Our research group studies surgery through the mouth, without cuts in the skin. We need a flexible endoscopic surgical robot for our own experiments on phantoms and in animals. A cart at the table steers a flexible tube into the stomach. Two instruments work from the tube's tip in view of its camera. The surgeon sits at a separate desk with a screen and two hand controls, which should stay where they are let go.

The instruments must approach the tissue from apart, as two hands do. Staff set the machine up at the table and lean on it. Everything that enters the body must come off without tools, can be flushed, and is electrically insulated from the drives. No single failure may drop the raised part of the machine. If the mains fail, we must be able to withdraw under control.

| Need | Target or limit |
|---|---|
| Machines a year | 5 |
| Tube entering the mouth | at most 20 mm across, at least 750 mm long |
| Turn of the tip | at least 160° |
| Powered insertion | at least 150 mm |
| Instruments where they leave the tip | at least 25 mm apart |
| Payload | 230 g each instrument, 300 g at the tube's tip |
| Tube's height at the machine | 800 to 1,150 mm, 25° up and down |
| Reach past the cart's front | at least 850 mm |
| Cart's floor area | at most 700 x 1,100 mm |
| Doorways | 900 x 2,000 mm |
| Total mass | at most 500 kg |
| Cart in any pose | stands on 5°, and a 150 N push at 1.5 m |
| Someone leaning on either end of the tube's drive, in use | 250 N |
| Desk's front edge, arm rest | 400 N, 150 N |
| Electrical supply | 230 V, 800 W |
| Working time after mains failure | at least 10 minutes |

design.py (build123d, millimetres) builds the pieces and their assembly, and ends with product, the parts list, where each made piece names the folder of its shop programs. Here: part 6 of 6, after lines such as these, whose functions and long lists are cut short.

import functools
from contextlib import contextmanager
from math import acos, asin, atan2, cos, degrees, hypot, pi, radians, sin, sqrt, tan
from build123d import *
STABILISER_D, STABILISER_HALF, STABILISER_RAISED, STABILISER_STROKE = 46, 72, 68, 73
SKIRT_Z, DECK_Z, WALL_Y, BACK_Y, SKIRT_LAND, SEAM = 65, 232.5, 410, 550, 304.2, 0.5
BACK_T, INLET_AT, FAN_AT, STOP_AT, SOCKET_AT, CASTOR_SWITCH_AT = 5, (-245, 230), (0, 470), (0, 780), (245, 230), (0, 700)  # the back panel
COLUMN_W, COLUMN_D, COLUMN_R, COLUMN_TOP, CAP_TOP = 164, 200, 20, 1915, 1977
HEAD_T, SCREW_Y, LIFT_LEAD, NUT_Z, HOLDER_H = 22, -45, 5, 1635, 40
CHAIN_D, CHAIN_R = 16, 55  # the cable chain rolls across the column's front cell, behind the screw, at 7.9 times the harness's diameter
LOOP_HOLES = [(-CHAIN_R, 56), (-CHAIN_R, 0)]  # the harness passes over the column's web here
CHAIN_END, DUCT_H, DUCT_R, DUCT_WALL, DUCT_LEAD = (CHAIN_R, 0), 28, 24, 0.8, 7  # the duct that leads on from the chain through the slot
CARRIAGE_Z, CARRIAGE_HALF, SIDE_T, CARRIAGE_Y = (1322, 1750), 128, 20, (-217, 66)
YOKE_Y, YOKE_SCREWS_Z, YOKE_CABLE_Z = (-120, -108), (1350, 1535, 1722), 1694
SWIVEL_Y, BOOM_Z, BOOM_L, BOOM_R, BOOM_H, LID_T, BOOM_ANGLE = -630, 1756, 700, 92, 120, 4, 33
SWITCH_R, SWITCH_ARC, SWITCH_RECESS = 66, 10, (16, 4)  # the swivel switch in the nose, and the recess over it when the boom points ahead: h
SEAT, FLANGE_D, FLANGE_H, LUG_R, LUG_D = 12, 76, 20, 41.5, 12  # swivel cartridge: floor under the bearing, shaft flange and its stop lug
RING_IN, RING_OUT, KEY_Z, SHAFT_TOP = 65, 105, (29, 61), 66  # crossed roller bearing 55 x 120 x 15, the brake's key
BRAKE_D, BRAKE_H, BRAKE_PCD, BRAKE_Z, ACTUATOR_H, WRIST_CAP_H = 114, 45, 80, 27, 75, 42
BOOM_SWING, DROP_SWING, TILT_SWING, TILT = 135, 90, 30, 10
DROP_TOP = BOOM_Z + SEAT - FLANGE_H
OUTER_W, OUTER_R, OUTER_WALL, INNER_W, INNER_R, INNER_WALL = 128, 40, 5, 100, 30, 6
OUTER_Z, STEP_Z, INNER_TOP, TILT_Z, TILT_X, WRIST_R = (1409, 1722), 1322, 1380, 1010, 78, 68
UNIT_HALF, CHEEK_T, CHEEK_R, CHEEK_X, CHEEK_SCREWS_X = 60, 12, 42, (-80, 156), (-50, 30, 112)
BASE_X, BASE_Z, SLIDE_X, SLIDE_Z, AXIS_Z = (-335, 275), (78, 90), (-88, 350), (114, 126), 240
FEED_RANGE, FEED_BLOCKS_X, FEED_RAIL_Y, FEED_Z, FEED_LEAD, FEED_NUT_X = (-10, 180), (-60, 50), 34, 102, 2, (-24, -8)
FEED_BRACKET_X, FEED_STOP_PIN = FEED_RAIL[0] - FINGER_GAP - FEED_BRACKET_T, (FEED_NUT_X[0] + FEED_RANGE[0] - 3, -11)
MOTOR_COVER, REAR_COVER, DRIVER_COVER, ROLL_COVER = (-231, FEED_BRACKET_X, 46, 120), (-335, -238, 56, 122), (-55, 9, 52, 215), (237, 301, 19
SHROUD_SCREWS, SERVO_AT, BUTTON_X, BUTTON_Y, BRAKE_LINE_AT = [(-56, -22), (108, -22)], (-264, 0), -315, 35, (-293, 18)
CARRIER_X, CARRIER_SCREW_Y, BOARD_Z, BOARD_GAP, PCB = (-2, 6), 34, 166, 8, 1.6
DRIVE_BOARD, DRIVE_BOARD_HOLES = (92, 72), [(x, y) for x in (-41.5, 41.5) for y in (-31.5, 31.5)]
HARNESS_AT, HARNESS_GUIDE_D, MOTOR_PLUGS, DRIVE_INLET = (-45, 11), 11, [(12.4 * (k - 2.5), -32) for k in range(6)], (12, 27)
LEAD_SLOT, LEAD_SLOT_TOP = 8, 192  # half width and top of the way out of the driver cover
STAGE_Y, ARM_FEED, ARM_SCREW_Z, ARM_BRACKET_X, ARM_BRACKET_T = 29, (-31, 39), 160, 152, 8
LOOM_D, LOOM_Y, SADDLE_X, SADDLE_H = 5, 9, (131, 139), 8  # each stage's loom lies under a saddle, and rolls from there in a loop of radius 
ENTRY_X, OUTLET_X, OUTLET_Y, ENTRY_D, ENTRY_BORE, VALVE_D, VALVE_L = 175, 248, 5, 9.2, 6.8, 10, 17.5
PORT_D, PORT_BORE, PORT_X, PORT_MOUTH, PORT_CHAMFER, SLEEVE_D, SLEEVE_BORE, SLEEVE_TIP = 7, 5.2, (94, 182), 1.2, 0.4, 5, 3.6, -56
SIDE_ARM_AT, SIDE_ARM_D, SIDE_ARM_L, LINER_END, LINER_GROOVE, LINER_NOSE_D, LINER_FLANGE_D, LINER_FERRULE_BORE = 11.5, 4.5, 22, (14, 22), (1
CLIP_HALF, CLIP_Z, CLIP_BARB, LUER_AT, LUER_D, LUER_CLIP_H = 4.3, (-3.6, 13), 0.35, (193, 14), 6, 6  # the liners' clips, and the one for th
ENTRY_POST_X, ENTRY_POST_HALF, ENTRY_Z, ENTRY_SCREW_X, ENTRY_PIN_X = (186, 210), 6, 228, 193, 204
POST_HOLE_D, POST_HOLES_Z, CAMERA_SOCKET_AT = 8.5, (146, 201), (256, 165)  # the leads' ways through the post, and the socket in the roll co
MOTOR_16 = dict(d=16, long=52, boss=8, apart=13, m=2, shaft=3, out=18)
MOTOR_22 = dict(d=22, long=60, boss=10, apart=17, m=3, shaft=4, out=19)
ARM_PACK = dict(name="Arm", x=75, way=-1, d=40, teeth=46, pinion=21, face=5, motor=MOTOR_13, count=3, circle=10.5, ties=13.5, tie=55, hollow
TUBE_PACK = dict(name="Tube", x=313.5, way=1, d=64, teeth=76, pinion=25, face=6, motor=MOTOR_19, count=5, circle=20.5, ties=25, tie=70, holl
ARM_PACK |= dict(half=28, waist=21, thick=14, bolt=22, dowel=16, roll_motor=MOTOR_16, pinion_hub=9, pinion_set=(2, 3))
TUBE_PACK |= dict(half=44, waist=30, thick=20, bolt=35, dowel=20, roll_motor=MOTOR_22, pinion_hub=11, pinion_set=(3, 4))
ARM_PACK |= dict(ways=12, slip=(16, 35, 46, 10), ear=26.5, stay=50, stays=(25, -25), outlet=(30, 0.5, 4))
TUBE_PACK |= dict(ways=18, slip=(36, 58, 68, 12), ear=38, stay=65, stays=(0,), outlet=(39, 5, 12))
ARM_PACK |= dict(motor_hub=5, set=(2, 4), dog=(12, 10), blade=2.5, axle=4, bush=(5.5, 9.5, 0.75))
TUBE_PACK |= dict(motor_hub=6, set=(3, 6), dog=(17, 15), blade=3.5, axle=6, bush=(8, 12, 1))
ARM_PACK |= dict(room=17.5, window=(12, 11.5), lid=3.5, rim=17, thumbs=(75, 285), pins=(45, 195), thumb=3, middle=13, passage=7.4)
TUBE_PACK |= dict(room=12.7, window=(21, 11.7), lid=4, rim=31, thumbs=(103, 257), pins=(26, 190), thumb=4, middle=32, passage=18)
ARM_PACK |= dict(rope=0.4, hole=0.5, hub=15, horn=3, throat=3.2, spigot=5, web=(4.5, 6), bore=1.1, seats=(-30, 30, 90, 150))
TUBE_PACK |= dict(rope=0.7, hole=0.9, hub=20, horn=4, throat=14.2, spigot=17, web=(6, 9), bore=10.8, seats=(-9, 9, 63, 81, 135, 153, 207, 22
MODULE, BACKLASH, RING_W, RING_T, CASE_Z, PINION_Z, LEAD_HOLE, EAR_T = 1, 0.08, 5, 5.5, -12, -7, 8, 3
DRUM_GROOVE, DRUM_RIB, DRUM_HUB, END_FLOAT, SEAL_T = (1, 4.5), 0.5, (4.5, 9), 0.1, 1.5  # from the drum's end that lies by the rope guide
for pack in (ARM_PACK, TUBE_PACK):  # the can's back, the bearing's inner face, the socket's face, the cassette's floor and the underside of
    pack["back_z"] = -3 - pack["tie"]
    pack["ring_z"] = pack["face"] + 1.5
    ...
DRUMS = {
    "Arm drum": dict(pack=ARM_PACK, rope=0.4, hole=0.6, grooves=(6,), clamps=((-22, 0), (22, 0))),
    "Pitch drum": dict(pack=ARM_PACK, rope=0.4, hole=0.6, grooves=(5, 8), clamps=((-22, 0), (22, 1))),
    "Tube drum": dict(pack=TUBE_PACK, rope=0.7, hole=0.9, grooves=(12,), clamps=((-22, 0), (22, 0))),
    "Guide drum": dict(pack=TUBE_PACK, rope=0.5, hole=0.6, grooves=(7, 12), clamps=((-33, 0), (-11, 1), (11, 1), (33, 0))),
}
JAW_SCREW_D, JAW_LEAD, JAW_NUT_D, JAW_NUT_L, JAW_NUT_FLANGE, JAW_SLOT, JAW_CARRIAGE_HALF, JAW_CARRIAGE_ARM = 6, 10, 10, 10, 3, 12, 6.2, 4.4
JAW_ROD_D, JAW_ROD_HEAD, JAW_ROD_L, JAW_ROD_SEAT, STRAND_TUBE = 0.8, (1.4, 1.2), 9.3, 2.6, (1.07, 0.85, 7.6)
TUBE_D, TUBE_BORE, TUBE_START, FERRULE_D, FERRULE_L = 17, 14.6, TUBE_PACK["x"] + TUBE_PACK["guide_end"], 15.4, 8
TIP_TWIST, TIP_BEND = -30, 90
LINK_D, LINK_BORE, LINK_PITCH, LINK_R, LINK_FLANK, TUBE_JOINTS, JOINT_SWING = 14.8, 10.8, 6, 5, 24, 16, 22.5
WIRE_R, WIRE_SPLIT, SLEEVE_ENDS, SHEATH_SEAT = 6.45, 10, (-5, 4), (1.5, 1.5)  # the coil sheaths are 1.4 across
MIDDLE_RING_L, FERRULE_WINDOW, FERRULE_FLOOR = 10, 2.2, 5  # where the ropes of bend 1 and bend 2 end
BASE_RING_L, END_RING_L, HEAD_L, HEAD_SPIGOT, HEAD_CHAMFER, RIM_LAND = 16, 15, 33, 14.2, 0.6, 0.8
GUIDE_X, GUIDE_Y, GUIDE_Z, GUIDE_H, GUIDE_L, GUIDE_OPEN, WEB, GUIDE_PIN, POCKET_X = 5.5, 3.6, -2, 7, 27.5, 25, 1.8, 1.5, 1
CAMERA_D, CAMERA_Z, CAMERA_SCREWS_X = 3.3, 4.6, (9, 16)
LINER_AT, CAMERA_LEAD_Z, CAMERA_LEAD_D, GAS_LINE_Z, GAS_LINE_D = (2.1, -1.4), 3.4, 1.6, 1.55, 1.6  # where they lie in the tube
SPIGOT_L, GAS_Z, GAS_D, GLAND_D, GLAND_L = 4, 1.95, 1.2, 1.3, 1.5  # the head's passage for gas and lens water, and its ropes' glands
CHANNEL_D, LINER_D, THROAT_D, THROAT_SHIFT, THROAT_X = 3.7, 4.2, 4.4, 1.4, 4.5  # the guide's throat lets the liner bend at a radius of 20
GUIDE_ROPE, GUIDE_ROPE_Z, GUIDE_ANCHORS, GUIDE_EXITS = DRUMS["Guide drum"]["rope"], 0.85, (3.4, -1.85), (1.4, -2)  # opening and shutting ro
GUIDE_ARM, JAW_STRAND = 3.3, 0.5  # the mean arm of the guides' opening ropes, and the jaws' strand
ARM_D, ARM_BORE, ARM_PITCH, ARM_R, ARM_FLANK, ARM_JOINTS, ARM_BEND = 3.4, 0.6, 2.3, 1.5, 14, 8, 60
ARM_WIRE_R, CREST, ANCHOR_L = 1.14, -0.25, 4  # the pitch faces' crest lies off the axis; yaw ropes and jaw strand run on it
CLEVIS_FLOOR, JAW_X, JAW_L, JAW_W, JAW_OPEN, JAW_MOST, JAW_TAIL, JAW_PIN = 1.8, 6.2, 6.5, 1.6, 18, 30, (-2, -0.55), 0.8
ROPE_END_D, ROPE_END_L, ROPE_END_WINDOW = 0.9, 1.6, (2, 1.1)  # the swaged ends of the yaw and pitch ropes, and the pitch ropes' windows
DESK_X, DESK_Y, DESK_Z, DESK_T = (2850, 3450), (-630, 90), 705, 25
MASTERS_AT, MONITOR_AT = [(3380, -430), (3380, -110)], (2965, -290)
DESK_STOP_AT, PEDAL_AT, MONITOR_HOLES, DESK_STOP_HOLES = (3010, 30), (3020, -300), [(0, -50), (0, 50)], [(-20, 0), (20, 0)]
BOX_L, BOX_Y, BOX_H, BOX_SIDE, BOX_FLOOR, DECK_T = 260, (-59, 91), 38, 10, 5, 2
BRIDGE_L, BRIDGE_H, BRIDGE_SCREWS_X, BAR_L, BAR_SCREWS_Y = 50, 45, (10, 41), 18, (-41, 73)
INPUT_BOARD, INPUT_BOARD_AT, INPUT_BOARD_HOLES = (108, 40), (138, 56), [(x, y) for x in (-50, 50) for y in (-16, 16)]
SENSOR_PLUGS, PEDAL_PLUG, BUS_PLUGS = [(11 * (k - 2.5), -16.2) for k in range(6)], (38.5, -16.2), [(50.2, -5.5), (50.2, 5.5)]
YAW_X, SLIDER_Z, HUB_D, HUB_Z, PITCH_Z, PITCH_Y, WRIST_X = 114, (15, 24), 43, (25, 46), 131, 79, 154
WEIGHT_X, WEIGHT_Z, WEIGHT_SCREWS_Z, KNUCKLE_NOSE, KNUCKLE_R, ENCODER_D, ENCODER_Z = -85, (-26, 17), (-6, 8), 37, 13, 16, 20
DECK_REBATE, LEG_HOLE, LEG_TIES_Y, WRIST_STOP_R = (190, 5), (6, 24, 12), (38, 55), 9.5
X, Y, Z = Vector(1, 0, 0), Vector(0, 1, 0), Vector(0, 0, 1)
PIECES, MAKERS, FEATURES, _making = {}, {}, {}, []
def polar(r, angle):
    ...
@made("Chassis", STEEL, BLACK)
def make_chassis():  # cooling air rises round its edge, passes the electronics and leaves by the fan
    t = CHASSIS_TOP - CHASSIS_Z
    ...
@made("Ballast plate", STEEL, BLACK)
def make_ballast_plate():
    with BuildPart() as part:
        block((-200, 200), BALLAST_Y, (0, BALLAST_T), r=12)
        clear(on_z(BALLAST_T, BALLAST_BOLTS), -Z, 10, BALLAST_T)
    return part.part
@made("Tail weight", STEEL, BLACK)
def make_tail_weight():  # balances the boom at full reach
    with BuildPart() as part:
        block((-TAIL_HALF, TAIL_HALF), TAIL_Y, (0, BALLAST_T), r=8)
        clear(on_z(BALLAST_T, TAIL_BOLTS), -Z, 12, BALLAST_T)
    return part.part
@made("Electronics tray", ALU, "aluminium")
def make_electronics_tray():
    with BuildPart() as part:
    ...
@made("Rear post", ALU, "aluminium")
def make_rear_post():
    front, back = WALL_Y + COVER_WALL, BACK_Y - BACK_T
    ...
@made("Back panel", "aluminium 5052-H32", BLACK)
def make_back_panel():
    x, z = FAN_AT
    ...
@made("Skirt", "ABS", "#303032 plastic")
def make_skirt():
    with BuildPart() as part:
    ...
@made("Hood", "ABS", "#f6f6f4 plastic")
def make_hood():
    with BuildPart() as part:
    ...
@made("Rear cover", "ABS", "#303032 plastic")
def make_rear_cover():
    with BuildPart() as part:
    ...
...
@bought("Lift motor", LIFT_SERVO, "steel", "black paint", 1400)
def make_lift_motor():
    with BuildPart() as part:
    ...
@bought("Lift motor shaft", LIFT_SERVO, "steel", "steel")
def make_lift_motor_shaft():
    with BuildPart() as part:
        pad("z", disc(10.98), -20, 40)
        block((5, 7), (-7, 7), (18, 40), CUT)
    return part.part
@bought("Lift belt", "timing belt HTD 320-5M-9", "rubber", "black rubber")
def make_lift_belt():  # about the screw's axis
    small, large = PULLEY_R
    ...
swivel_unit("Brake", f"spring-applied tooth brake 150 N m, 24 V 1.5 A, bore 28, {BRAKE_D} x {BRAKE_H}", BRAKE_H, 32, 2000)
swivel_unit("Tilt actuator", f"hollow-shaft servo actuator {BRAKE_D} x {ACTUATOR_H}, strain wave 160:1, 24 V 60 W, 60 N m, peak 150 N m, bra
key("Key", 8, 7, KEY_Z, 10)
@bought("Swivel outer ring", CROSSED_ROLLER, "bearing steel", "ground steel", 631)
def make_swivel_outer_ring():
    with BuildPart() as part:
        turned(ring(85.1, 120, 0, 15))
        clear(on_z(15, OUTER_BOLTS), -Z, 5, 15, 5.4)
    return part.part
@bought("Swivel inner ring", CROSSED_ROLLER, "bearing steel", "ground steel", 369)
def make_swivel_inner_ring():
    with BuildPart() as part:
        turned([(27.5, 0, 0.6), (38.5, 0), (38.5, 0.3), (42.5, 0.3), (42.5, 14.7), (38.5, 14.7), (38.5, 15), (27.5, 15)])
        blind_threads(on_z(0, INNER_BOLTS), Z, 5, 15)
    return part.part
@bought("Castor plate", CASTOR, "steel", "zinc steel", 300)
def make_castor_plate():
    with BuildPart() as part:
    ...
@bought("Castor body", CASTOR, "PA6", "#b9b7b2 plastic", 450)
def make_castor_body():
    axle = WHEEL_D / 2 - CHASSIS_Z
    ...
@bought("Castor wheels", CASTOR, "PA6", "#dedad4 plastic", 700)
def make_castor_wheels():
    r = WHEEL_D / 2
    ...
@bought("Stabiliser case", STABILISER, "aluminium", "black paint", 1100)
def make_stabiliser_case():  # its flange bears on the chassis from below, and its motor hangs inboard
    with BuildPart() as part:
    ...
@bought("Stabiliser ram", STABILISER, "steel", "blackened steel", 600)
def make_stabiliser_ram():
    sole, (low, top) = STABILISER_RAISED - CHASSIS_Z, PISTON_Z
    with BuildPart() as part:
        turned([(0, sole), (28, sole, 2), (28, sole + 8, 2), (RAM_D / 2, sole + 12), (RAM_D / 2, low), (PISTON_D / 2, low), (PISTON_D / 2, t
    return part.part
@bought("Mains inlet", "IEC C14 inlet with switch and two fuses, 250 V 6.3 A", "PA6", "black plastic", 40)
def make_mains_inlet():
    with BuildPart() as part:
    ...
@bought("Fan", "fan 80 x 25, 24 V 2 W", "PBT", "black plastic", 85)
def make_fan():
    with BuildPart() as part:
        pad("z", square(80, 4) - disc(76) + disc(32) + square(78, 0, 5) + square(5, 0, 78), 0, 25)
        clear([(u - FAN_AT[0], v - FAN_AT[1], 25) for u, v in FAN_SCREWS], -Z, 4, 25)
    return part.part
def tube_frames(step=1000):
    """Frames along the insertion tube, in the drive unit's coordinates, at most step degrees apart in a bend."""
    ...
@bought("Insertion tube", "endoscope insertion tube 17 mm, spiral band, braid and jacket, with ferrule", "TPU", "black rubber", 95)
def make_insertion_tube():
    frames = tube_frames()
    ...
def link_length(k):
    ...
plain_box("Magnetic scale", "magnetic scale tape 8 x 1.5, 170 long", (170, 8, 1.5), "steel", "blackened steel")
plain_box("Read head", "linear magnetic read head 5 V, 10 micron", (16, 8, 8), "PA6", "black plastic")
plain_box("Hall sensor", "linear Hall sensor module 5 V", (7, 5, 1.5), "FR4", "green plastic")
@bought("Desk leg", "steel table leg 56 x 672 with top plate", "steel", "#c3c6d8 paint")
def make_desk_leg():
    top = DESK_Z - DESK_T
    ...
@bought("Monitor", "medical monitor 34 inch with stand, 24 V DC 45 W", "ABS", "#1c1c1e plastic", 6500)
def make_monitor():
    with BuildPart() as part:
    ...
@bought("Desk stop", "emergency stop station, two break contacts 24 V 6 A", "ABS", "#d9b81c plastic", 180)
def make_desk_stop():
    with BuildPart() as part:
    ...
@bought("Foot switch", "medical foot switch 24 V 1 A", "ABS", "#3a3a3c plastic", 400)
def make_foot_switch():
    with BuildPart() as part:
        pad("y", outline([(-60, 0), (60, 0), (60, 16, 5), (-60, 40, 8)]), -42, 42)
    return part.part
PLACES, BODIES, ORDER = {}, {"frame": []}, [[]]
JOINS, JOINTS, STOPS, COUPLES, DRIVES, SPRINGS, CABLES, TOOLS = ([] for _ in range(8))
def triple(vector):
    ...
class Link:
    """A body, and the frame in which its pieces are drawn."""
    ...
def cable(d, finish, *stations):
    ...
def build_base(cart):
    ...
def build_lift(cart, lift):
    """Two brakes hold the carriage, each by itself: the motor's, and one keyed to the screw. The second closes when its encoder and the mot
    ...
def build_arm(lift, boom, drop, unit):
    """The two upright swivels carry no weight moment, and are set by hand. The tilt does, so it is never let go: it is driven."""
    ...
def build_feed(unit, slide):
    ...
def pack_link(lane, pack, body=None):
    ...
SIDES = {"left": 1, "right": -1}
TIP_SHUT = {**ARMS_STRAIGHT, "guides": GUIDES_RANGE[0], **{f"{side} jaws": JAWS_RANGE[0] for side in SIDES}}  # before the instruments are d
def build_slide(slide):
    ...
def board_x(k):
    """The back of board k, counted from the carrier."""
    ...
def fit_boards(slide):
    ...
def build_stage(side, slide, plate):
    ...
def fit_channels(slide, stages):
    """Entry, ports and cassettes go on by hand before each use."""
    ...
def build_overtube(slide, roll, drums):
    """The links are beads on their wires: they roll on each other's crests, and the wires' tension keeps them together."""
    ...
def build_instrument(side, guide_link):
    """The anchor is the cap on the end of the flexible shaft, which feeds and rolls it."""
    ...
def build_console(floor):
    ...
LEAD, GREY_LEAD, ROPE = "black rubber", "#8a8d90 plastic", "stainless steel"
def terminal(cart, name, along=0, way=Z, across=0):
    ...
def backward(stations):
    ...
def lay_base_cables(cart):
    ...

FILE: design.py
def lay_arm_cables(cart, lift, drop, unit, slide, first, second, wrist, barrel):
    """The harness and the brake line, side by side from the terminal box through the three hollow shafts."""
    (x, back), (_, front) = LOOP_HOLES

    def up_column(o, across=0):
        return [cart.station((-28 + across, 110, 400 + o), -Y), cart.station((-28 + across, 88, 400 + o), -Y), cart.station((x + o + 6, 50 + across, 450), Z), cart.station((x + o, back + across, COLUMN_TOP - 30), Z),
                cart.station((x + o, back + across, HEAD_TOP), Z), cart.station((x + o, (back + front) / 2, HEAD_TOP + 28 + across), -Y), cart.station((x + o, front - across, HEAD_TOP), -Z)]

    def in_chain(o):
        return [cart.station((x, front + o, COLUMN_TOP), -Z), cart.station((x, front + o, 1330), -Z), lift.station((CHAIN_END[0], CHAIN_END[1] + o, 1330), Z), lift.station((CHAIN_END[0], CHAIN_END[1] + o, DUCT_Z), Z)]

    def way_to_boom(o):
        (u, v), z = DUCT_BEND, YOKE_CABLE_Z + o
        return [terminal(cart, "Terminal box", -30, across=3 * o - 8), cart.station((125, 100, 410 + 2 * o), Y - X), cart.station((20, 148, 405 + 2 * o), -X), *up_column(o), *in_chain(o),
                lift.station((CHAIN_END[0], CHAIN_END[1] - 25, DUCT_Z + 25 + o), -Y), lift.station((CHAIN_END[0], v + 2 * DUCT_R, z + 4), -Y), lift.station((u + DUCT_LEAD, v + DUCT_R, z), -X),
                lift.station((u, v + DUCT_R, z), -X), lift.station((0, v, z), -Y), lift.station((0, YOKE_Y[0] - 5, z), -Y),
                lift.station((o, SWIVEL_Y + 50, 1670), -Y), lift.station((o, SWIVEL_Y, 1720), Z), lift.station((o, SWIVEL_Y, BOOM_Z + SEAT + SHAFT_TOP), Z), first.station((30, o, 96), X)]

    def down_drop(o):
        return [second.station((-30, o, 96), X), drop.station((0, o, BOOM_Z + SEAT + SHAFT_TOP), -Z), drop.station((0, o, DROP_TOP - 20), -Z), wrist.station((o, WRIST_CABLE_Y, WRIST_R + 40), -Z), wrist.station((o, WRIST_CABLE_Y, 42), -Z)]

    def through_tilt(o):
        top = BRAKE_Z + ACTUATOR_H
        return [wrist.station((2 + o, 58, 6), Y), wrist.station((28, 80, o), X), wrist.station((54, 83, o), X), barrel.station((0, -o, top - 4), -Z), unit.station((0, UNIT_HALF + FLANGE_H + SHAFT_TOP, o), -Y), unit.station((0, UNIT_HALF - 12, o), -Y)]

    cable(CHAIN_D, "#303032 plastic", *in_chain(0))  # a bought cable chain that hangs from the head plate and guides both, clear of the screw
    cable(7, LEAD, *way_to_boom(-3), *down_drop(-3), *through_tilt(-3), unit.station((24, 14, 8), X + Z * 0.5), unit.station((20, HARNESS_AT[1], 50), Z - X), slide.station((*HARNESS_AT, BASE_Z[0] - 1), Z), slide.station((*HARNESS_AT, SLIDE_Z[1] + 6), Z))
    cable(4, GREY_LEAD, terminal(cart, "Lift drive", -58), cart.station((30, 165, 425), -X - Y), *up_column(1, -6), cart.station((x + 1, front + 6, COLUMN_TOP - 4), -Z), cart.station((-20, SCREW_Y + 29, COLUMN_TOP - 20), X - Y))
    cable(5, GREY_LEAD, *way_to_boom(4), first.station((76, 8, 76), -Z), first.station((BRAKE_D / 2, 8, 50), -X))
    cable(2.5, GREY_LEAD, lift.station((0, SWIVEL_Y + SWITCH_R, CARRIAGE_Z[1] - 25), -Z), lift.station((4, SWIVEL_Y + 100, 1674), Y))  # the swivel switch's lead joins the brake line
    cable(5, GREY_LEAD, first.station((BRAKE_D / 2, -8, 50), X), first.station((200, -8, 55), X), second.station((-200, -8, 55), X), second.station((-BRAKE_D / 2, -8, 50), X))
    cable(5, GREY_LEAD, second.station((-BRAKE_D / 2, 8, 50), -X), second.station((-76, 8, 76), Z), *down_drop(4), wrist.station((TILT_X - BRAKE_D / 2, WRIST_CABLE_Y, 20), X))
    cable(5, GREY_LEAD, wrist.station((TILT_X - BRAKE_D / 2, 43, 6), -X), *through_tilt(4), unit.station((-22, 24, 30), Z - X * 0.6), unit.station((-70, 20, 72), -X), unit.station((-265, 20, 62), -X),
          unit.station((*BRAKE_LINE_AT, BASE_Z[0]), Z), unit.station((*BRAKE_LINE_AT, BASE_Z[1] + 1), Z), unit.station((SERVO_AT[0] - 18, BRAKE_LINE_AT[1], BASE_Z[1] + 14), X))
    for y in SWITCHES_Y:
        for pole in (-3, 3):
            cable(1.6, GREY_LEAD, unit.station((SERVO_AT[0] - 18, 0.7 * y + pole, BASE_Z[1] + 4), -X), unit.station((BUTTON_X, y + pole, REAR_COVER[3] - 24), Z))


def lay_unit_cables(unit, slide, roll, stages):
    """All leads leave the driver cover by its slot, and run in the lane between the two stages."""
    cable(4, LEAD, unit.station((SERVO_AT[0] + 18, 0, FEED_Z), X), unit.station((FEED_BRACKET_X - DRIVE_MOTOR["long"], 0, FEED_Z), X))
    front, gap = DRIVER_COVER[1], CARRIER_X[0] - BOARD_GAP / 2
    lane = lambda y, z, end: [slide.station((front + 8, y, z), X), slide.station((end, y, z), X)]

    def out(board, y, z, *plugs):
        """The start of a loom, with a six-core lead from each of its plugs: two for the motor, four for its encoder."""
        start = slide.station((CARRIER_X[1], y, z), X)
        for u, v in (MOTOR_PLUGS[k] for k in plugs):
            over = slide.station((board_x(0), (u + y) / 2, BOARD_Z + DRIVE_BOARD[1] / 2 + 6), X)
            cable(2.5, LEAD, slide.station((board_x(board) - PCB - 2, u, BOARD_Z - v + 2), Z), over, slide.station((gap, (u + 3 * y) / 4, LEAD_SLOT_TOP + 2), -Z), start)
        return start

    def in_pack(pack, link):
        """From each motor to the slip ring's rotor."""
        for place in motor_places(pack):
            end = link.at(place).station((0, 0, -1 - pack["motor"]["long"]), -Z)
            round_by = link.station((*polar(pack["ties"] - 6, place.orientation.Z / 2), 2.5 - pack["tie"]), Y * -place.position.Y - X * 0.01)
            cable(2.5, LEAD, end, *[round_by] * (abs(place.position.Y) > 1), link.station((pack["lead_at"], 0, -1 - pack["tie"]), -Z))

    def outlet(pack):
        return pack["outlet"][0], 0, pack["back_z"] - pack["outlet"][2]

    def through_post(y, z):
        return [slide.station((x, y, z), X) for x in (ENTRY_POST_X[0] - 3, ENTRY_POST_X[1] + 2)]

    harness_end = slide.station((*HARNESS_AT, SLIDE_Z[1] + 6), X)
    for k in range(3):
        cable(2.5, LEAD, harness_end, slide.station((board_x(2) - 8, DRIVE_INLET[0], SLIDE_Z[1] + 2), X), slide.station((board_x(k) - PCB - 1, DRIVE_INLET[0], BOARD_Z - DRIVE_INLET[1] - 3), Z))
    floor, (low, high) = SLIDE_Z[1] + LOOM_D / 2 + 0.05, POST_HOLES_Z
    for board, (side, s) in enumerate(SIDES.items(), 1):
        stage, pack, _, _ = stages[side]
        stator = pack_link(stage, ARM_PACK).at(Rot(0, 0, s * ARM_PACK["stays"][0]))
        r, _, z = outlet(ARM_PACK)
        down, inward = polar(r, ARM_PACK["stays"][0])
        x = ARM_PACK["x"] - z
        bend = x + ARM_FEED[1] / 2  # the loop moves half as far as its stage, and begins at the outlet at full feed
        in_pack(ARM_PACK, pack)
        cable(LOOM_D, LEAD, out(board, s * 4.5, 146, 0, 1, 2, 3), slide.station((front + 8, s * 4.5, 144), X - Z * 0.3), slide.station((65, s * 4.5, floor), X),
              *(slide.station((at, s * LOOM_Y, floor), X) for at in (SADDLE_X[0] - 5, bend)), stage.station((bend, -s * (inward + 2), AXIS_Z - down), -X), stator.station(outlet(ARM_PACK), Z))
        motor_end, motor_z = ARM_PACK["x"] - CASE_Z + MOTOR_16["long"], AXIS_Z - ARM_PACK["centres"]
        cable(2.5, LEAD, stage.station((motor_end, 0, motor_z), X), stage.station((motor_end + 10, 0, motor_z - 10), -Z), stage.station((x + 5, -s * inward / 2, motor_z - 20), -X - Y * s),
              stage.station((x - 2, -s * inward, motor_z - 9), Z), stage.station((x - 2, -s * inward, AXIS_Z - down - 3.5), Z))  # the roll motor joins the loom at the stator's outlet
        cable(2.5, LEAD, out(board, s * 2, 161, 4), *lane(s * 2, 161, 140), *through_post(s * 1.6, low + 1.6), slide.station((225, s * 15, 153), Y * s), slide.station((ARM_BRACKET_X + ARM_DRIVE_MOTOR["long"], s * STAGE_Y, ARM_SCREW_Z), -X))
    in_pack(TUBE_PACK, roll)
    cable(7, LEAD, out(0, 0, 172, 1, 2, 3, 4, 5), *lane(0, 172, 125), *through_post(0, high), pack_link(slide, TUBE_PACK).station(outlet(TUBE_PACK), Z))
    roll_motor = (TUBE_PACK["x"] + CASE_Z - MOTOR_22["long"] + 6, 0, AXIS_Z - TUBE_PACK["centres"] - 10.5)
    cable(3, LEAD, out(0, -1.7, 155, 0), *lane(-1.7, 155, 140), *through_post(-1.7, low - 1.6), slide.station((ROLL_COVER[0] + 1, -2, 131), X), slide.station((roll_motor[0] + 1, -2, 143), Z), slide.station(roll_motor, Z))
    x, z = CAMERA_SOCKET_AT  # the harness's video line runs past the boards to the camera's socket
    cable(3, GREY_LEAD, harness_end, slide.station((board_x(2) - 6, 4, SLIDE_Z[1] + 2), X), slide.station((board_x(0), 3, SLIDE_Z[1] + 2), X), slide.station((gap, 3, 140), Z), slide.station((CARRIER_X[1], 1.7, 155), X), *lane(1.7, 155, 140),
          *through_post(1.7, low - 1.6), slide.station((ROLL_COVER[0] + 1, 2, 131), X), slide.station((x, 9, z - 14), Z), slide.station((x, 12 - ROLL_COVER[2], z), -Y))


def lay_tendons(slide, roll, tube_drums, tube, links, head, guides, stages, arms):
    frames, (liner_y, liner_z) = tube_frames(50), LINER_AT

    def along_tube(y, z):
        """Stations inside the insertion tube, twisting from the pack's attitude to the tip's."""
        return [tube.at(f * Rot(TIP_TWIST * k / (len(frames) - 1), 0, 0)).station((0, y, z), X) for k, f in enumerate(frames)]

    def along_links(y, z):
        return [links[0].station((-6, y, z), X)] + [link.station((link_length(k) / 2, y, z), X) for k, link in enumerate(links[1:])]

    def through_holes(y, z, count):
        """Both ends of a rope's hole in each link."""
        setback = lambda offset: max(abs(offset) * tan(radians(LINK_FLANK)) - 0.4, 0.2)
        stations = [links[0].station((x, y, z), X) for x in (-6, -setback(z))]
        for k, link in enumerate(links[1:count + 1]):
            rear, front = (setback(y), setback(z)) if k % 2 else (setback(z), setback(y))
            stations += [link.station((x, y, z), X) for x in (rear, link_length(k) - front if k < count - 1 else FERRULE_FLOOR)]
        return stations

    def off_drum(name, link, drums, k, groove, side, angle, r):
        """From a groove of drum k over the guide's horn to the sheath's seat. A drum that turns forward winds in the ropes on its side -1."""
        pack, (d, first, last) = DRUMS[name]["pack"], drum_grooves(name)[groove]
        at, way, rope = lambda r, z: (*polar(r, angle), z), pack["way"], DRUMS[name]["rope"]
        z = drum_z(pack, first + rope / 2 + 0.05) if groove else pack["mouth"] - way * pack["rope"] / 2
        over, bend = pack["throat"] / 2 + pack["horn"], pack["horn"] + pack["rope"] / 2 + 0.1
        horn = [link.station(at(over - bend * sin(a), pack["mouth"] + way * (pack["horn"] - bend * cos(a))), at(-cos(a), way * sin(a))) for a in (0, pi / 4)]
        web = [link.station(at(r, pack["mouth"] + way * along), Z * way) for along in (pack["web"][0] - SEAL_T * (way > 0), pack["web"][1])]
        return [link.at(motor_places(pack)[k], drums[k].body).station((-0.3 * d / 2, side * (d + rope) / 2, z), -X), *horn, *web]

    # The bending sleeve: a bought hose of FKM on a steel braid, 17 x 14.8, drawn over the links and bonded to both end rings.
    cable(TUBE_D, "black rubber", links[0].station((SLEEVE_ENDS[0], 0, 0), X), *along_links(0, 0)[1:-1], links[-1].station((SLEEVE_ENDS[1], 0, 0), X))
    seats = TUBE_PACK["seats"]
    for k in range(4):  # tungsten rope that breaks at 900 N; set to 30 N, and 232 N at the drive's peak; in coil sheaths as far as the base ring
        section = k // 2
        for side, wire in ((1, 3), (-1, 1)) if k % 2 else ((1, 0), (-1, 2)):
            y, z = wire_place(wire, section)
            f = 6.2 / WIRE_R
            cable(TUBE_PACK["rope"], ROPE, *off_drum("Tube drum", roll, tube_drums, k, 0, side, seats[2 * k + (side > 0)], WIRE_R), *along_tube(y * f, z * f)[1:], *through_holes(y, z, TUBE_JOINTS // 2 * (section + 1)))
    for side, s in SIDES.items():
        _, pack, arm_drums, carriage = stages[side]
        chain, jaws = arms[side]
        # The outer rope opens the guide, and holds it on its stop with 92 N; the inner one shuts it, and is set to 60 N when it is shut, so that it never goes slack.
        # They have a jacket of FEP for their glands, break at 380 N, and get 220 N at the drive's peak; their sheaths seat in ferrules on the head
        for pull, inside, way_out, anchor in zip((-1, 1), ((s * 3.4, 2.8), (s * 1.7, 1.6)), GUIDE_EXITS, GUIDE_ANCHORS):
            y, z = s * (GUIDE_Y + way_out), GUIDE_ROPE_Z
            cable(GUIDE_ROPE, ROPE, *off_drum("Guide drum", roll, tube_drums, 4, pull < 0, pull, seats[9 + pull + (s > 0)], WIRE_R), *along_tube(*inside)[1:], *along_links(*inside),
                  head.station((-SPIGOT_L - 2, y, z), X), head.station((POCKET_X, y, z), X), *(guides[side].station((x, s * anchor, z - GUIDE_Z), X) for x in (0, 2.5)))

        def along_liner(y, z):
            """From its ferrule through the entry, the overtube's pack and the tube, and round the guide's throat."""
            return [slide.station((ENTRY_X + LINER_END[0], s * STAGE_Y + y, AXIS_Z + z), X), *(slide.at(f).station((0, y, z), X) for f in entry_frames(s, 2)), roll.station((-liner_z - z, s * liner_y + y, TUBE_PACK["socket_z"]), Z),
                    *along_tube(s * liner_y + y, liner_z + z), *along_links(s * liner_y + y, liner_z + z), *(head.station((x, s * GUIDE_Y + y, GUIDE_Z + z), X) for x in (-SPIGOT_L, POCKET_X)), guides[side].station((THROAT_X, y, z), X)]

        def along_shaft(y, z):
            return [pack.station((-z, -y, SLEEVE_TIP), -Z), *along_liner(y, z), chain[0].station((-ANCHOR_L, y, z), X)]

        def along_arm(y, z):
            return [chain[0].station((-0.4, y, z), X), *(link.station((ARM_PITCH / 2, y, z), X) for link in chain[1:]), chain[-1].station((CLEVIS_FLOOR, y, z), X)]

        cable(LINER_D, "white plastic", *along_liner(0, 0))  # PTFE, 4.2 x 3.7: the instrument's channel, which also carries suction; it leaves with the overtube
        cable(ARM_D, "#b9a98c plastic", pack.station((0, 0, ARM_PACK["guide_end"]), -Z), *along_shaft(0, 0))  # a jacketed torque coil; the ropes lie inside it in PTFE-lined sheaths
        # Tungsten rope that breaks at 300 N. The yaw ropes are set to 45 N, the upper pitch rope to 38 N and the lower to 59 N, which leaves the joints in balance.
        # The rated load stretches the pulling rope 1.8 mm further, to 98 N at the drum, and leaves the other one taut; the drive's peak gives 155 N
        for (y, z), (name, k, groove, pull) in zip(ARM_WIRE_HOLES, (("Arm drum", 0, 0, -1), ("Pitch drum", 1, 1, 1), ("Arm drum", 0, 0, 1), ("Pitch drum", 1, 0, -1))):
            cable(ARM_PACK["rope"], ROPE, *off_drum(name, pack, arm_drums, k, groove, pull, ARM_PACK["seats"][2 * k + (pull > 0)], ARM_WIRE_R), *along_shaft(y, z), *along_arm(y, z), chain[-1].station((CLEVIS_FLOOR + ROPE_END_L, y, z), X))
        rod_end = carriage.station((-ARM_PACK["circle"], 0, JAW_NUT_FLANGE + JAW_ROD_SEAT - JAW_ROD_L), -Z)
        for jaw in jaws:  # the halves of one stiff push-pull strand, which forks in the clevis; it runs straight from its rod through the strand tube into its sheath
            cable(0.7 * JAW_STRAND, ROPE, rod_end, pack.station((0, 0, ARM_PACK["guide_end"]), -Z), *along_shaft(0, CREST), *along_arm(0, CREST), jaw.station((JAW_TAIL[0] - 0.5, JAW_TAIL[1], JAW_W / 4), X))
    # The camera's lead passes through the slip ring over the entry's outlets, and the line for gas and lens water, PTFE 1.6 x 1, under them; both twist with the liners inside the pack
    x, z = CAMERA_SOCKET_AT
    by_outlets = lambda up: [slide.station((at, 0, AXIS_Z + up), X) for at in (OUTLET_X - 16, OUTLET_X)]
    to_head = lambda up: [roll.station((-up, 0, TUBE_PACK["socket_z"]), Z), *along_tube(0, up), *along_links(0, up)]
    cable(CAMERA_LEAD_D, LEAD, slide.station((x, -ROLL_COVER[2] - 20, z), -Y), slide.station((x - 24, -52, AXIS_Z - 35), Z - X * 0.4), slide.station((OUTLET_X - 28, -20, AXIS_Z + 12), Y), *by_outlets(7.5),
          *to_head(CAMERA_LEAD_Z), head.station((-SPIGOT_L, 0, CAMERA_Z), X), head.station((HEAD_L - 26, 0, CAMERA_Z), X))
    cable(GAS_LINE_D, "white plastic", slide.station((*LUER_AT, AXIS_Z - 11), -Z), slide.station((LUER_AT[0] + 11, LUER_AT[1] - 2, AXIS_Z - 20), X), *by_outlets(-7.5),
          *to_head(GAS_LINE_Z), *(head.station((x, 0, GAS_Z), X) for x in (-SPIGOT_L - 2, 0)))


def lay_console_cables(cart, masters):
    edge, under = DESK_Y[1], DESK_Z + 4
    buses, pedals = [], []
    for box, slider, stand, pitch, knuckle, grip, s in masters:
        board = lambda x, y, way, box=box: box.station((INPUT_BOARD_AT[0] + x, INPUT_BOARD_AT[1] + y, BOX_FLOOR + 10), way)
        glands = [[box.station((BOX_L + 15, y, z), -X), box.station((BOX_L - BAR_L - 22, y, z), -X)] for y, z in GLANDS]
        buses.append([[*gland, board(u + 2, v, -X)] for gland, (u, v) in zip(glands, BUS_PLUGS)])
        pedals.append([*glands[1], box.station((200, 40, 27), -Y - X), board(PEDAL_PLUG[0] + 10, PEDAL_PLUG[1] - 14, -X), board(PEDAL_PLUG[0], PEDAL_PLUG[1] - 2, Y)])
        (y0, z0), (y1, z1) = UPRIGHT_KNEE
        on_pitch = lambda x, y, z, way: pitch.station((x, s * y, z), Vector(way.X, s * way.Y, way.Z))
        on_stand = lambda x, y, z, way: stand.station((s * x, y, z), Vector(s * way.X, way.Y, way.Z))
        slope, (_, hole_y, hole_z) = Vector(0, y0 - y1, z0 - z1), LEG_HOLE
        cable(2, LEAD, on_pitch(WRIST_X, 0, ENCODER_Z + 20, Z), on_pitch(WRIST_X, 30, BAR_Z[1] + 3, Y), on_pitch(WRIST_X - 2, LINK_Y[1] - 2, BAR_Z[1] + 3, Y), on_pitch(WRIST_X - 16, LINK_Y[1] + 3, 16, -X), on_pitch(40, LINK_Y[1] + 3, -8, -X),
              on_stand(12, y1 - 3, PITCH_Z - 33, -X), on_stand(0, y1 - 1, z1 + 8, -Z), on_stand(0, y1 - 12, z1 - 5, slope), on_stand(0, y0 + 8, z0 + 5, slope),
              on_stand(-16, 21, HUB_Z[1] + 2, -Z), slider.station((-17, s * 21, 31), -Z), slider.station((-30, 10, 22), Y), board(0, -25, Y))
        for u, v in SENSOR_PLUGS[:5]:
            cable(1, LEAD, board(0, -25, Y), board(u, v - 2, Y))
        under_knuckle = knuckle.station((16 - KNUCKLE_NOSE, 0, -18), X)
        for y in (-6.2, 6.2):
            cable(1.2, LEAD, grip.station((HALL_X, y, -2.5), -Z), grip.station((HALL_X, y, -7), -Z), grip.station((4, y / 3, -17), -X), under_knuckle)
        cable(1.2, LEAD, under_knuckle, on_pitch(WRIST_X - 16, 20, -6, Z), on_pitch(WRIST_X - 7, hole_y, hole_z, X), on_pitch(WRIST_X + 7, hole_y, hole_z, X), on_pitch(WRIST_X + 12, 16, ENCODER_Z + 14, Z), on_pitch(WRIST_X + 3, 4, ENCODER_Z + 20, -Z))
        cable(1.2, LEAD, on_stand(0, HOUSING_Y - 1, PITCH_Z - 6, Y), on_stand(14, HOUSING_Y + 1.5, PITCH_Z - 22, -Z), on_stand(12, 60, 62, -Y), on_stand(14, 20, 56, -Y), on_stand(0, 5, HUB_Z[1] - 1, -Z))
        cable(1.5, LEAD, slider.station((-8, SCALE_Y, SLIDER_Z[0] - 4), -X), slider.station((-28, 0, 20), Y), slider.station((-8, 22, 19), X), board(SENSOR_PLUGS[5][0], SENSOR_PLUGS[5][1] - 2, Y))
    past = lambda k, gland, x, y: cart.station((x, MASTERS_AT[k][1] - GLANDS[gland][0] + y, under + 10), -Y)
    drop_at = lambda x, d: [cart.station((x, edge + 45, d / 2 + 60), Z), cart.station((x, edge + 22, DESK_Z - 10), Z), cart.station((x, edge - 25, under + d / 2), -Y)]
    cable(8, LEAD, cart.station((SOCKET_AT[0], BACK_Y + 42, SOCKET_AT[1]), Y), cart.station((300, 690, 60), -Z + X), cart.station((480, 700, 5), X), cart.station((2700, 330, 5), X - Y * 0.3), *drop_at(3070, 8))
    cable(6, LEAD, drop_at(3070, 8)[-1], past(1, 0, 3085, 35), *buses[1][0])
    cable(4, LEAD, *backward(buses[1][1]), past(1, 1, 3090, -35), past(0, 0, 3090, 35), *buses[0][0])
    cable(4, LEAD, cart.station((PEDAL_AT[0] - 60, PEDAL_AT[1], 10), -X), cart.station((2930, -180, 3), Y), cart.station((3020, 150, 3), X), *drop_at(3060, 4), past(0, 1, 3070, 35), *pedals[0])
    cable(4, LEAD, cart.station((DESK_STOP_AT[0] + 33, DESK_STOP_AT[1], DESK_Z + 12), X), cart.station((3070, edge - 25, under + 3), Y))
    cable(5, LEAD, cart.station((MONITOR_AT[0] - 14, MONITOR_AT[1] + 120, DESK_Z + 200), -X), cart.station((2930, -90, under + 2), Y), cart.station((3030, -30, under + 2), X), cart.station((3066, edge - 25, under + 3), Y))


def build_robot():
    cart, lift = Link("frame"), Link("carriage")
    boom = Link("boom", Pos(0, SWIVEL_Y, BOOM_Z) * Rot(0, 0, BOOM_ANGLE))
    drop = Link("drop tube", Pos(*(Vector(0, SWIVEL_Y) + Vector(*polar(BOOM_L, BOOM_ANGLE)))))
    unit = drop.at(Pos(TILT_X, SEAT - INNER_W / 2 - FLANGE_H - UNIT_HALF, TILT_Z) * Rot(0, TILT, 0), "cradle")
    slide = unit.at(Location(), "slide")
    build_base(cart)
    build_lift(cart, lift)
    swivels = build_arm(lift, boom, drop, unit)
    build_feed(unit, slide)
    plate, roll, tube_drums = build_slide(slide)
    stages = {side: build_stage(side, slide, plate) for side in SIDES}
    fit_boards(slide)
    tube, links, head, guides = build_overtube(slide, roll, tube_drums)
    fit_channels(slide, stages)
    arms = {side: build_instrument(side, guides[side]) for side in SIDES}
    masters = build_console(cart)
    lay_base_cables(cart)
    lay_arm_cables(cart, lift, drop, unit, slide, *swivels)
    lay_unit_cables(unit, slide, roll, stages)
    lay_tendons(slide, roll, tube_drums, tube, links, head, guides, stages, arms)
    lay_console_cables(cart, masters)


if __name__ == "__main__":
    build_robot()

    def copies(name):
        return [place * MAKERS[name]() for place in PLACES[name]]

    assembly = Compound(children=[
        *copies("Chassis"),  # Chassis
        *copies("Chassis grommet"),  # Chassis grommet
        *copies("Castor plate"),  # Castor plate
        *copies("Castor body"),  # Castor body
        *copies("Castor wheels"),  # Castor wheels
        *copies("Hex screw M8x16"),  # Hex screw M8x16
        *copies("Stabiliser case"),  # Stabiliser case
        *copies("Stabiliser ram"),  # Stabiliser ram
        *copies("Cap screw M6x20"),  # Cap screw M6x20
        *copies("Earth washer"),  # Earth washer
        *copies("Earth lug"),  # Earth lug
        *copies("Button screw M4x6"),  # Button screw M4x6
        *copies("Column"),  # Column
        *copies("Grommet 24"),  # Grommet 24
        *copies("Cap screw M12x40"),  # Cap screw M12x40
        *copies("Ballast plate"),  # Ballast plate
        *copies("Electronics tray"),  # Electronics tray
        *copies("Cap screw M10x140"),  # Cap screw M10x140
        *copies("Tail weight"),  # Tail weight
        *copies("Cap screw M12x240"),  # Cap screw M12x240
        *copies("Rear cover"),  # Rear cover
        *copies("Rear post"),  # Rear post
        *copies("Cap screw M8x30"),  # Cap screw M8x30
        *copies("Button screw M5x12"),  # Button screw M5x12
        *copies("Transformer"),  # Transformer
        *copies("Power supply"),  # Power supply
        *copies("Safety relay"),  # Safety relay
        *copies("Lift drive"),  # Lift drive
        *copies("Controller"),  # Controller
        *copies("Video processor"),  # Video processor
        *copies("Terminal box"),  # Terminal box
        *copies("Battery"),  # Battery
        *copies("Back panel"),  # Back panel
        *copies("Mains inlet"),  # Mains inlet
        *copies("Button screw M3x8"),  # Button screw M3x8
        *copies("Fan"),  # Fan
        *copies("Cap screw M4x30"),  # Cap screw M4x30
        *copies("Stop button"),  # Stop button
        *copies("Panel nut"),  # Panel nut
        *copies("Console socket"),  # Console socket
        *copies("Castor switch"),  # Castor switch
        *copies("Standoff M5x60"),  # Standoff M5x60
        *copies("Skirt"),  # Skirt
        *copies("Button screw M5x10"),  # Button screw M5x10
        *copies("Hood rail"),  # Hood rail
        *copies("Hood"),  # Hood
        *copies("Button screw M5x8"),  # Button screw M5x8
        *copies("Column collar"),  # Column collar
        *copies("Cap screw M4x12"),  # Cap screw M4x12
        *copies("Lift rail"),  # Lift rail
        *copies("Cap screw M5x20"),  # Cap screw M5x20
        *copies("Lift block"),  # Lift block
        *copies("Lower stop"),  # Lower stop
        *copies("Upper stop"),  # Upper stop
        *copies("Flush screw M6x30"),  # Flush screw M6x30
        *copies("Lift screw"),  # Lift screw
        *copies("Lift nut"),  # Lift nut
        *copies("Nut holder"),  # Nut holder
        *copies("Cable duct"),  # Cable duct
        *copies("Screw key"),  # Screw key
        *copies("Head plate"),  # Head plate
        *copies("Screw brake"),  # Screw brake
        *copies("Screw brake hub"),  # Screw brake hub
        *copies("Cap screw M4x40"),  # Cap screw M4x40
        *copies("Bearing 3202 outer"),  # Bearing 3202 outer
        *copies("Bearing 3202 inner"),  # Bearing 3202 inner
        *copies("Keeper washer"),  # Keeper washer
        *copies("Button screw M4x8"),  # Button screw M4x8
        *copies("Lift motor"),  # Lift motor
        *copies("Lift motor shaft"),  # Lift motor shaft
        *copies("Cap screw M5x16"),  # Cap screw M5x16
        *copies("Lock nut M15"),  # Lock nut M15
        *copies("Screw pulley"),  # Screw pulley
        *copies("Set screw M4x5"),  # Set screw M4x5
        *copies("Motor pulley"),  # Motor pulley
        *copies("Lift belt"),  # Lift belt
        *copies("Cap screw M10x40"),  # Cap screw M10x40
        *copies("Column cap"),  # Column cap
        *copies("Yoke"),  # Yoke
        *copies("Block shim"),  # Block shim
        *copies("Left side plate"),  # Left side plate
        *copies("Cap screw M6x25"),  # Cap screw M6x25
        *copies("Right side plate"),  # Right side plate
        *copies("Nose"),  # Nose
        *copies("Cap screw M8x25"),  # Cap screw M8x25
        *copies("Swivel switch"),  # Swivel switch
        *copies("Boom"),  # Boom
        *copies("Swivel shaft"),  # Swivel shaft
        *copies("Swivel outer ring"),  # Swivel outer ring
        *copies("Swivel inner ring"),  # Swivel inner ring
        *copies("Cap screw M5x25"),  # Cap screw M5x25
        *copies("Cap screw M6x40"),  # Cap screw M6x40
        *copies("Brake plate"),  # Brake plate
        *copies("Cap screw M5x30"),  # Cap screw M5x30
        *copies("Key"),  # Key
        *copies("Brake"),  # Brake
        *copies("Brake hub"),  # Brake hub
        *copies("Cap screw M6x55"),  # Cap screw M6x55
        *copies("Drop flange"),  # Drop flange
        *copies("Outer tube"),  # Outer tube
        *copies("Flush screw M6x16"),  # Flush screw M6x16
        *copies("Step collar"),  # Step collar
        *copies("Inner tube"),  # Inner tube
        *copies("Flush screw M6x20"),  # Flush screw M6x20
        *copies("Wrist"),  # Wrist
        *copies("Boom lid"),  # Boom lid
        *copies("Flush screw M4x12"),  # Flush screw M4x12
        *copies("Cheek"),  # Cheek
        *copies("Tilt actuator"),  # Tilt actuator
        *copies("Tilt actuator hub"),  # Tilt actuator hub
        *copies("Cap screw M6x85"),  # Cap screw M6x85
        *copies("Wrist cap"),  # Wrist cap
        *copies("Cap screw M4x16"),  # Cap screw M4x16
        *copies("Base plate"),  # Base plate
        *copies("Base grommet"),  # Base grommet
        *copies("Pin 6x20"),  # Pin 6x20
        *copies("Tilt shroud"),  # Tilt shroud
        *copies("Tapping screw 3.5x16"),  # Tapping screw 3.5x16
        *copies("Pivot cap"),  # Pivot cap
        *copies("Feed rail"),  # Feed rail
        *copies("Feed block"),  # Feed block
        *copies("Feed bracket"),  # Feed bracket
        *copies("Feed motor"),  # Feed motor
        *copies("Feed screw"),  # Feed screw
        *copies("Cap screw M3x20"),  # Cap screw M3x20
        *copies("Feed nut block"),  # Feed nut block
        *copies("Feed nut"),  # Feed nut
        *copies("Cap screw M3x10"),  # Cap screw M3x10
        *copies("Feed stop"),  # Feed stop
        *copies("Flush screw M4x25"),  # Flush screw M4x25
        *copies("Feed drive"),  # Feed drive
        *copies("Servo cover"),  # Servo cover
        *copies("Release button"),  # Release button
        *copies("Jog switch"),  # Jog switch
        *copies("Motor cover"),  # Motor cover
        *copies("Tapping screw 3.5x22"),  # Tapping screw 3.5x22
        *copies("Slide plate"),  # Slide plate
        *copies("Harness guide"),  # Harness guide
        *copies("Board carrier"),  # Board carrier
        *copies("Flush screw M4x20"),  # Flush screw M4x20
        *copies("Tower"),  # Tower
        *copies("Tube gear plate"),  # Tube gear plate
        *copies("Motor 19"),  # Motor 19
        *copies("Motor 19 shaft"),  # Motor 19 shaft
        *copies("Cap screw M2x8"),  # Cap screw M2x8
        *copies("Tube motor hub"),  # Tube motor hub
        *copies("Set screw M3x6"),  # Set screw M3x6
        *copies("Dog spring"),  # Dog spring
        *copies("Tube drive dog"),  # Tube drive dog
        *copies("Tube socket"),  # Tube socket
        *copies("Pin 3x10"),  # Pin 3x10
        *copies("Bearing 7005 outer"),  # Bearing 7005 outer
        *copies("Bearing 7005 inner"),  # Bearing 7005 inner
        *copies("Tie post M3x70"),  # Tie post M3x70
        *copies("Flush screw M3x35"),  # Flush screw M3x35
        *copies("Tube can"),  # Tube can
        *copies("Roll motor plate"),  # Roll motor plate
        *copies("Motor 22"),  # Motor 22
        *copies("Motor 22 shaft"),  # Motor 22 shaft
        *copies("Tube pinion"),  # Tube pinion
        *copies("Set screw M3x4"),  # Set screw M3x4
        *copies("Flush screw M5x25"),  # Flush screw M5x25
        *copies("Roll cover"),  # Roll cover
        *copies("Camera socket"),  # Camera socket
        *copies("Socket nut"),  # Socket nut
        *copies("Tapping screw 3.5x19"),  # Tapping screw 3.5x19
        *copies("Standoff M3x65"),  # Standoff M3x65
        *copies("Tube slip ring rotor"),  # Tube slip ring rotor
        *copies("Tube slip ring stator"),  # Tube slip ring stator
        *copies("Cap screw M3x16"),  # Cap screw M3x16
        *copies("Entry post"),  # Entry post
        *copies("Loom saddle"),  # Loom saddle
        *copies("Stage rail"),  # Stage rail
        *copies("Stage block"),  # Stage block
        *copies("Pin 4x20"),  # Pin 4x20
        *copies("Arm feed bracket"),  # Arm feed bracket
        *copies("Stage motor"),  # Stage motor
        *copies("Stage screw"),  # Stage screw
        *copies("Cap screw M2x12"),  # Cap screw M2x12
        *copies("Arm upright"),  # Arm upright
        *copies("Stage nut"),  # Stage nut
        *copies("Cap screw M3x12"),  # Cap screw M3x12
        *copies("Cap screw M3x55"),  # Cap screw M3x55
        *copies("Arm gear plate"),  # Arm gear plate
        *copies("Motor 13"),  # Motor 13
        *copies("Motor 13 shaft"),  # Motor 13 shaft
        *copies("Cap screw M1.6x6"),  # Cap screw M1.6x6
        *copies("Arm motor hub"),  # Arm motor hub
        *copies("Set screw M2x4"),  # Set screw M2x4
        *copies("Arm drive dog"),  # Arm drive dog
        *copies("Arm socket"),  # Arm socket
        *copies("Bearing 4005 outer"),  # Bearing 4005 outer
        *copies("Bearing 4005 inner"),  # Bearing 4005 inner
        *copies("Tie post M3x55"),  # Tie post M3x55
        *copies("Flush screw M3x30"),  # Flush screw M3x30
        *copies("Arm can"),  # Arm can
        *copies("Arm motor plate"),  # Arm motor plate
        *copies("Motor 16"),  # Motor 16
        *copies("Motor 16 shaft"),  # Motor 16 shaft
        *copies("Arm pinion"),  # Arm pinion
        *copies("Set screw M2x3"),  # Set screw M2x3
        *copies("Standoff M3x50"),  # Standoff M3x50
        *copies("Arm slip ring rotor"),  # Arm slip ring rotor
        *copies("Arm slip ring stator"),  # Arm slip ring stator
        *copies("Standoff M3x8"),  # Standoff M3x8
        *copies("Drive board"),  # Drive board
        *copies("Arm board"),  # Arm board
        *copies("Button screw M3x6"),  # Button screw M3x6
        *copies("Driver cover"),  # Driver cover
        *copies("Tube cassette"),  # Tube cassette
        *copies("Bush 6"),  # Bush 6
        *copies("Tube drum"),  # Tube drum
        *copies("Rope screw"),  # Rope screw
        *copies("Tube input disc"),  # Tube input disc
        *copies("Guide drum"),  # Guide drum
        *copies("Tube cap"),  # Tube cap
        *copies("Tube rope guide"),  # Tube rope guide
        *copies("Rear seal"),  # Rear seal
        *copies("Flush screw M3x12 A4"),  # Flush screw M3x12 A4
        *copies("Boot"),  # Boot
        *copies("Insertion tube"),  # Insertion tube
        *copies("Base ring"),  # Base ring
        *copies("Tube link"),  # Tube link
        *copies("Middle ring"),  # Middle ring
        *copies("End ring"),  # End ring
        *copies("Head"),  # Head
        *copies("Camera"),  # Camera
        *copies("Set screw M1.6x2 A4"),  # Set screw M1.6x2 A4
        *copies("Lens nozzle"),  # Lens nozzle
        *copies("Rope gland"),  # Rope gland
        *copies("Sheath ferrule"),  # Sheath ferrule
        *copies("Left guide"),  # Left guide
        *copies("Pin 1.5x7"),  # Pin 1.5x7
        *copies("Pin 1.5x3"),  # Pin 1.5x3
        *copies("Right guide"),  # Right guide
        *copies("Thumb screw M4x40"),  # Thumb screw M4x40
        *copies("Channel entry"),  # Channel entry
        *copies("Liner ferrule"),  # Liner ferrule
        *copies("Liner clip"),  # Liner clip
        *copies("Channel valve"),  # Channel valve
        *copies("Thumb screw M4x30"),  # Thumb screw M4x30
        *copies("Luer hub"),  # Luer hub
        *copies("Channel port"),  # Channel port
        *copies("Arm cassette"),  # Arm cassette
        *copies("Bush 4"),  # Bush 4
        *copies("Arm rope guide"),  # Arm rope guide
        *copies("Strand tube"),  # Strand tube
        *copies("Arm drum"),  # Arm drum
        *copies("Arm input disc"),  # Arm input disc
        *copies("Pitch drum"),  # Pitch drum
        *copies("Jaw screw"),  # Jaw screw
        *copies("Jaw nut"),  # Jaw nut
        *copies("Jaw carriage"),  # Jaw carriage
        *copies("Jaw rod"),  # Jaw rod
        *copies("Arm cap"),  # Arm cap
        *copies("Instrument sleeve"),  # Instrument sleeve
        *copies("Thumb screw M3x40"),  # Thumb screw M3x40
        *copies("Sheath anchor"),  # Sheath anchor
        *copies("Arm link"),  # Arm link
        *copies("Clevis"),  # Clevis
        *copies("Rope end"),  # Rope end
        *copies("Jaw"),  # Jaw
        *copies("Pin 0.8x3"),  # Pin 0.8x3
        *copies("Desk top"),  # Desk top
        *copies("Desk leg"),  # Desk leg
        *copies("Leg weight"),  # Leg weight
        *copies("Flush screw M5x16"),  # Flush screw M5x16
        *copies("Leg foot"),  # Leg foot
        *copies("Wood screw 4x20"),  # Wood screw 4x20
        *copies("Master tray"),  # Master tray
        *copies("Master rail"),  # Master rail
        *copies("Master block"),  # Master block
        *copies("Cap screw M3x6"),  # Cap screw M3x6
        *copies("Cable gland"),  # Cable gland
        *copies("Magnetic scale"),  # Magnetic scale
        *copies("Standoff M3x6"),  # Standoff M3x6
        *copies("Input board"),  # Input board
        *copies("Button screw M3x5"),  # Button screw M3x5
        *copies("Slider"),  # Slider
        *copies("Read head"),  # Read head
        *copies("Cap screw M3x8"),  # Cap screw M3x8
        *copies("Master side"),  # Master side
        *copies("Master deck"),  # Master deck
        *copies("Front bar"),  # Front bar
        *copies("Flush screw M4x45"),  # Flush screw M4x45
        *copies("Bridge post"),  # Bridge post
        *copies("Arm rest"),  # Arm rest
        *copies("Flush screw M4x60"),  # Flush screw M4x60
        *copies("Shim"),  # Shim
        *copies("Yaw hub"),  # Yaw hub
        *copies("Bearing 30-6 outer"),  # Bearing 30-6 outer
        *copies("Bearing 30-6 inner"),  # Bearing 30-6 inner
        *copies("Button screw M6x20"),  # Button screw M6x20
        *copies("Pivot magnet"),  # Pivot magnet
        *copies("Pivot encoder"),  # Pivot encoder
        *copies("Upright link"),  # Upright link
        *copies("Pitch housing"),  # Pitch housing
        *copies("Drag washer"),  # Drag washer
        *copies("Flush screw M3x12"),  # Flush screw M3x12
        *copies("Upper link"),  # Upper link
        *copies("Cage"),  # Cage
        *copies("Balance arm"),  # Balance arm
        *copies("Counterweight"),  # Counterweight
        *copies("Button screw M4x14"),  # Button screw M4x14
        *copies("Flush screw M3x14"),  # Flush screw M3x14
        *copies("Wrist leg"),  # Wrist leg
        *copies("Shaft encoder"),  # Shaft encoder
        *copies("Encoder shaft"),  # Encoder shaft
        *copies("Set screw M3x5"),  # Set screw M3x5
        *copies("Drag screw"),  # Drag screw
        *copies("Knuckle"),  # Knuckle
        *copies("Pin 2x8"),  # Pin 2x8
        *copies("Set screw M3x10"),  # Set screw M3x10
        *copies("Grip"),  # Grip
        *copies("Insert"),  # Insert
        *copies("Roll washer"),  # Roll washer
        *copies("Hall sensor"),  # Hall sensor
        *copies("Pin 2x14"),  # Pin 2x14
        *copies("Grip spring"),  # Grip spring
        *copies("Finger lever"),  # Finger lever
        *copies("Lever magnet"),  # Lever magnet
        *copies("Flush screw M4x18"),  # Flush screw M4x18
        *copies("Right upper link"),  # Right upper link
        *copies("Right balance arm"),  # Right balance arm
        *copies("Right wrist leg"),  # Right wrist leg
        *copies("Monitor"),  # Monitor
        *copies("Desk stop"),  # Desk stop
        *copies("Button screw M5x35"),  # Button screw M5x35
        *copies("Foot switch"),  # Foot switch
    ])

    product = {
        "name": "K-FLEX2 flexible endoscopic surgical robot",
        "yearly": 5,
        "pieces": {name: {**PIECES[name], **({"threads": FEATURES[name]["threads"]} if FEATURES[name]["threads"] else {})} for name in PLACES},
        "bodies": BODIES,
        # Every metal thread gets medium thread locker. "glue" is retaining compound on bearing rings and pins, and medical epoxy on the tip and the sensors.
        # The lift screw's k5 bearing seat, the keys in their P9 slots and the knurled inserts are drawn at their nominal sizes
        "joins": JOINS,
        "joints": JOINTS,
        "stops": STOPS,
        "couples": COUPLES,
        "drives": DRIVES,
        "tools": TOOLS,
        "springs": SPRINGS,
        # Mains 230 V 4 A: inlet with switch and fuses -> isolation transformer -> supply (24 V 33 A) -> battery unit (40 A). Chassis, tray and back panel each have their own earth wire.
        # If the mains fail, the battery runs the whole robot and its monitor for 15 minutes (2.5 of its 7 Ah): enough to draw the instruments in, shut and straighten the tip, and back out.
        # With no power at all, two thumb screws free each cassette: its drums then run free, and instruments and overtube are drawn out limp by hand.
        # 24 V logic, fused at 15 A, always on: battery unit -> terminal box -> controller, video processor, fan, the boards' regulators, and by the console cable monitor, masters and foot switch.
        # These draw 5.3 A; 8.3 A with the swivel brakes open, or 11.3 A while castor locks and stabilisers move.
        # 24 V motor power, fused at 30 A, on 4 mm2: terminal box -> safety relay (40 A) -> lift drive and terminal box. Both stop buttons open the relay, and all motor brakes close.
        # The most that is drawn at once is 18 A, while lift and tilt are jogged, and so 23.3 A with the logic; all drives of the unit together draw 10 A.
        # Each thinner lead has its own fuse in the terminal box. Motor power: drive board 5 A, each arm board 3 A, tilt and feed 5 A.
        # Logic: stabilisers 5 A, swivel brakes 4 A, monitor 4 A, castor locks 3 A, controller and fan 3 A, the boards' regulators 2 A, video processor 1 A, masters 1 A.
        # Lift motor (11 A; 14 A for a moment, by the drive's setting), its encoder and brake: lift drive, by the lead in the column's rear cell. Screw brake (0.5 A) and its encoder: lift drive, by their own lead.
        # Four castor locks (0.5 A each) and two stabilisers (2 A each), while they move: logic rail in the terminal box, switched by the castor switch on the back panel.
        # Each stabiliser stops when its floor switch feels 200 N. Until both have, the swivels stay braked and the unit's drives stay off.
        # The castors are freed and the stabilisers raised only while the swivel switch conducts: under the boom's recess, within 10 degrees of ahead. A broken lead keeps them down.
        # Two swivel brakes (1.5 A each): logic rail -> brake line through the hollow shafts, by the two release buttons in series; so they also open after a stop.
        # Tilt actuator (3 A), with its own drive, brake and encoder; feed motor (1.5 A), its encoder and brake, on the feed drive: the brake line's other cores.
        # The jog switch moves lift and tilt, only while one release button is held and the other drives rest.
        # Each board channel has a shunt: the bridge trips on it at the peak current, and the board's controller reads it and holds the rated one.
        # Drive board: overtube roll (peak 1 A), four bend motors and the guide motor (0.59 A each), with their encoders.
        # Arm boards: an instrument's yaw, pitch and jaws (peak 0.28 A), roll and feed (0.7 A), with their encoders.
        # Each pack's motors and encoders are reached through its slip ring: two ways a motor, one an encoder, and three for the encoders' supply and clock.
        # The harness brings both rails and CAN to the boards. Its video line carries the camera's signal and its isolated 3.3 V, 0.1 A, between video processor and camera socket.
        # 5 V, 0.15 A, on each input board: read head, two pivot encoders, two shaft encoders and two Hall sensors. The bus loops through both boards; the first reads the foot switch.
        # Each CAN bus has 120 ohm at both ends: the drives' bus on the drive board and in the feed drive, the console's in the controller and on master 1's input board.
        # A lead of several cores is one cable; the cart's mains cord, the splices under the desk's edge and the hoses from the theatre's gas, water and suction are left out
        # Ropes, bending sleeve, liners, gas line, the instruments' shafts and the cable chain are listed here too, since they bend with the joints; the sheaths are not drawn
        "cables": CABLES,
        # The ropes have no step: they are threaded with the links before the head is bonded, and set through the cassettes' windows
        "order": ORDER[0],
        "show": [
            {"move": {"stabiliser 1": STABILISER_RAISED, "stabiliser 2": STABILISER_RAISED, **TIP_SHUT}, "seconds": 0.4},
            {"move": {"lift": -220, "boom swivel": -25, "drop swivel": 25, "tilt": -10}, "seconds": 1.1},
            {"move": {"lift": 0, "boom swivel": 0, "drop swivel": 0, "tilt": 0, "left arm feed": ARM_FEED[0], "right arm feed": ARM_FEED[0]}, "seconds": 1},
            {"move": {"overtube feed": 150, "overtube roll": 25, "bend 1 yaw": 52, "bend 2 pitch": -69, "master 1 slide": 70, "master 2 slide": 70, "master 1 yaw": 20, "master 2 yaw": 20}, "seconds": 1.2},
            {"move": {"overtube roll": 0, "bend 1 pitch": -46, "left arm feed": 0, "right arm feed": 0, "master 1 yaw": 0, "master 2 yaw": 0}, "seconds": 0.7},
            {"move": {"guides": 0, "left yaw": 19, "right yaw": -19, "left jaws": 2.2, "right jaws": 2.2}, "seconds": 0.7},
            {"move": {"left arm feed": 12, "right arm feed": 12, "left jaws": -3.5, "right jaws": -3.5, "master 1 lever 1": 18, "master 1 lever 2": 18, "master 2 lever 1": 18, "master 2 lever 2": 18}, "seconds": 0.7},
            {"move": {"left pitch": -44, "right arm roll": 60, "master 1 pitch": -30, "master 2 roll": 60}, "seconds": 0.9},
        ],
        "spec": {
            "grams": 375000,
            "volts": 230,
            "watts": 800,
            "loads": [  # a nurse leans on either end of the drive unit, and the surgeon on an arm rest or the desk's edge
                {"on": "Base plate-1", "newtons": 250, "way": [0, 0, -1], "at": triple((PLACES["Base plate"][0] * Pos(BASE_X[0] + 20, 0, BASE_Z[1])).position)},
                {"on": "Tower-1", "newtons": 250, "way": [0, 0, -1], "at": triple((PLACES["Tower"][0] * Pos(-TUBE_PACK["half"], 0, TUBE_PACK["ring_z"] + TUBE_PACK["thick"] / 2)).position)},
                {"on": "Desk top-1", "newtons": 400, "way": [0, 0, -1], "at": [DESK_X[1] - 10, sum(DESK_Y) / 2, DESK_Z]},
                {"on": "Arm rest-1", "newtons": 150, "way": [0, 0, -1], "at": triple((PLACES["Arm rest"][0] * Pos(BRIDGE_L / 2, sum(BOX_Y) / 2, DECK_TOP + BRIDGE_H + 5)).position)},
            ],
        },
    }
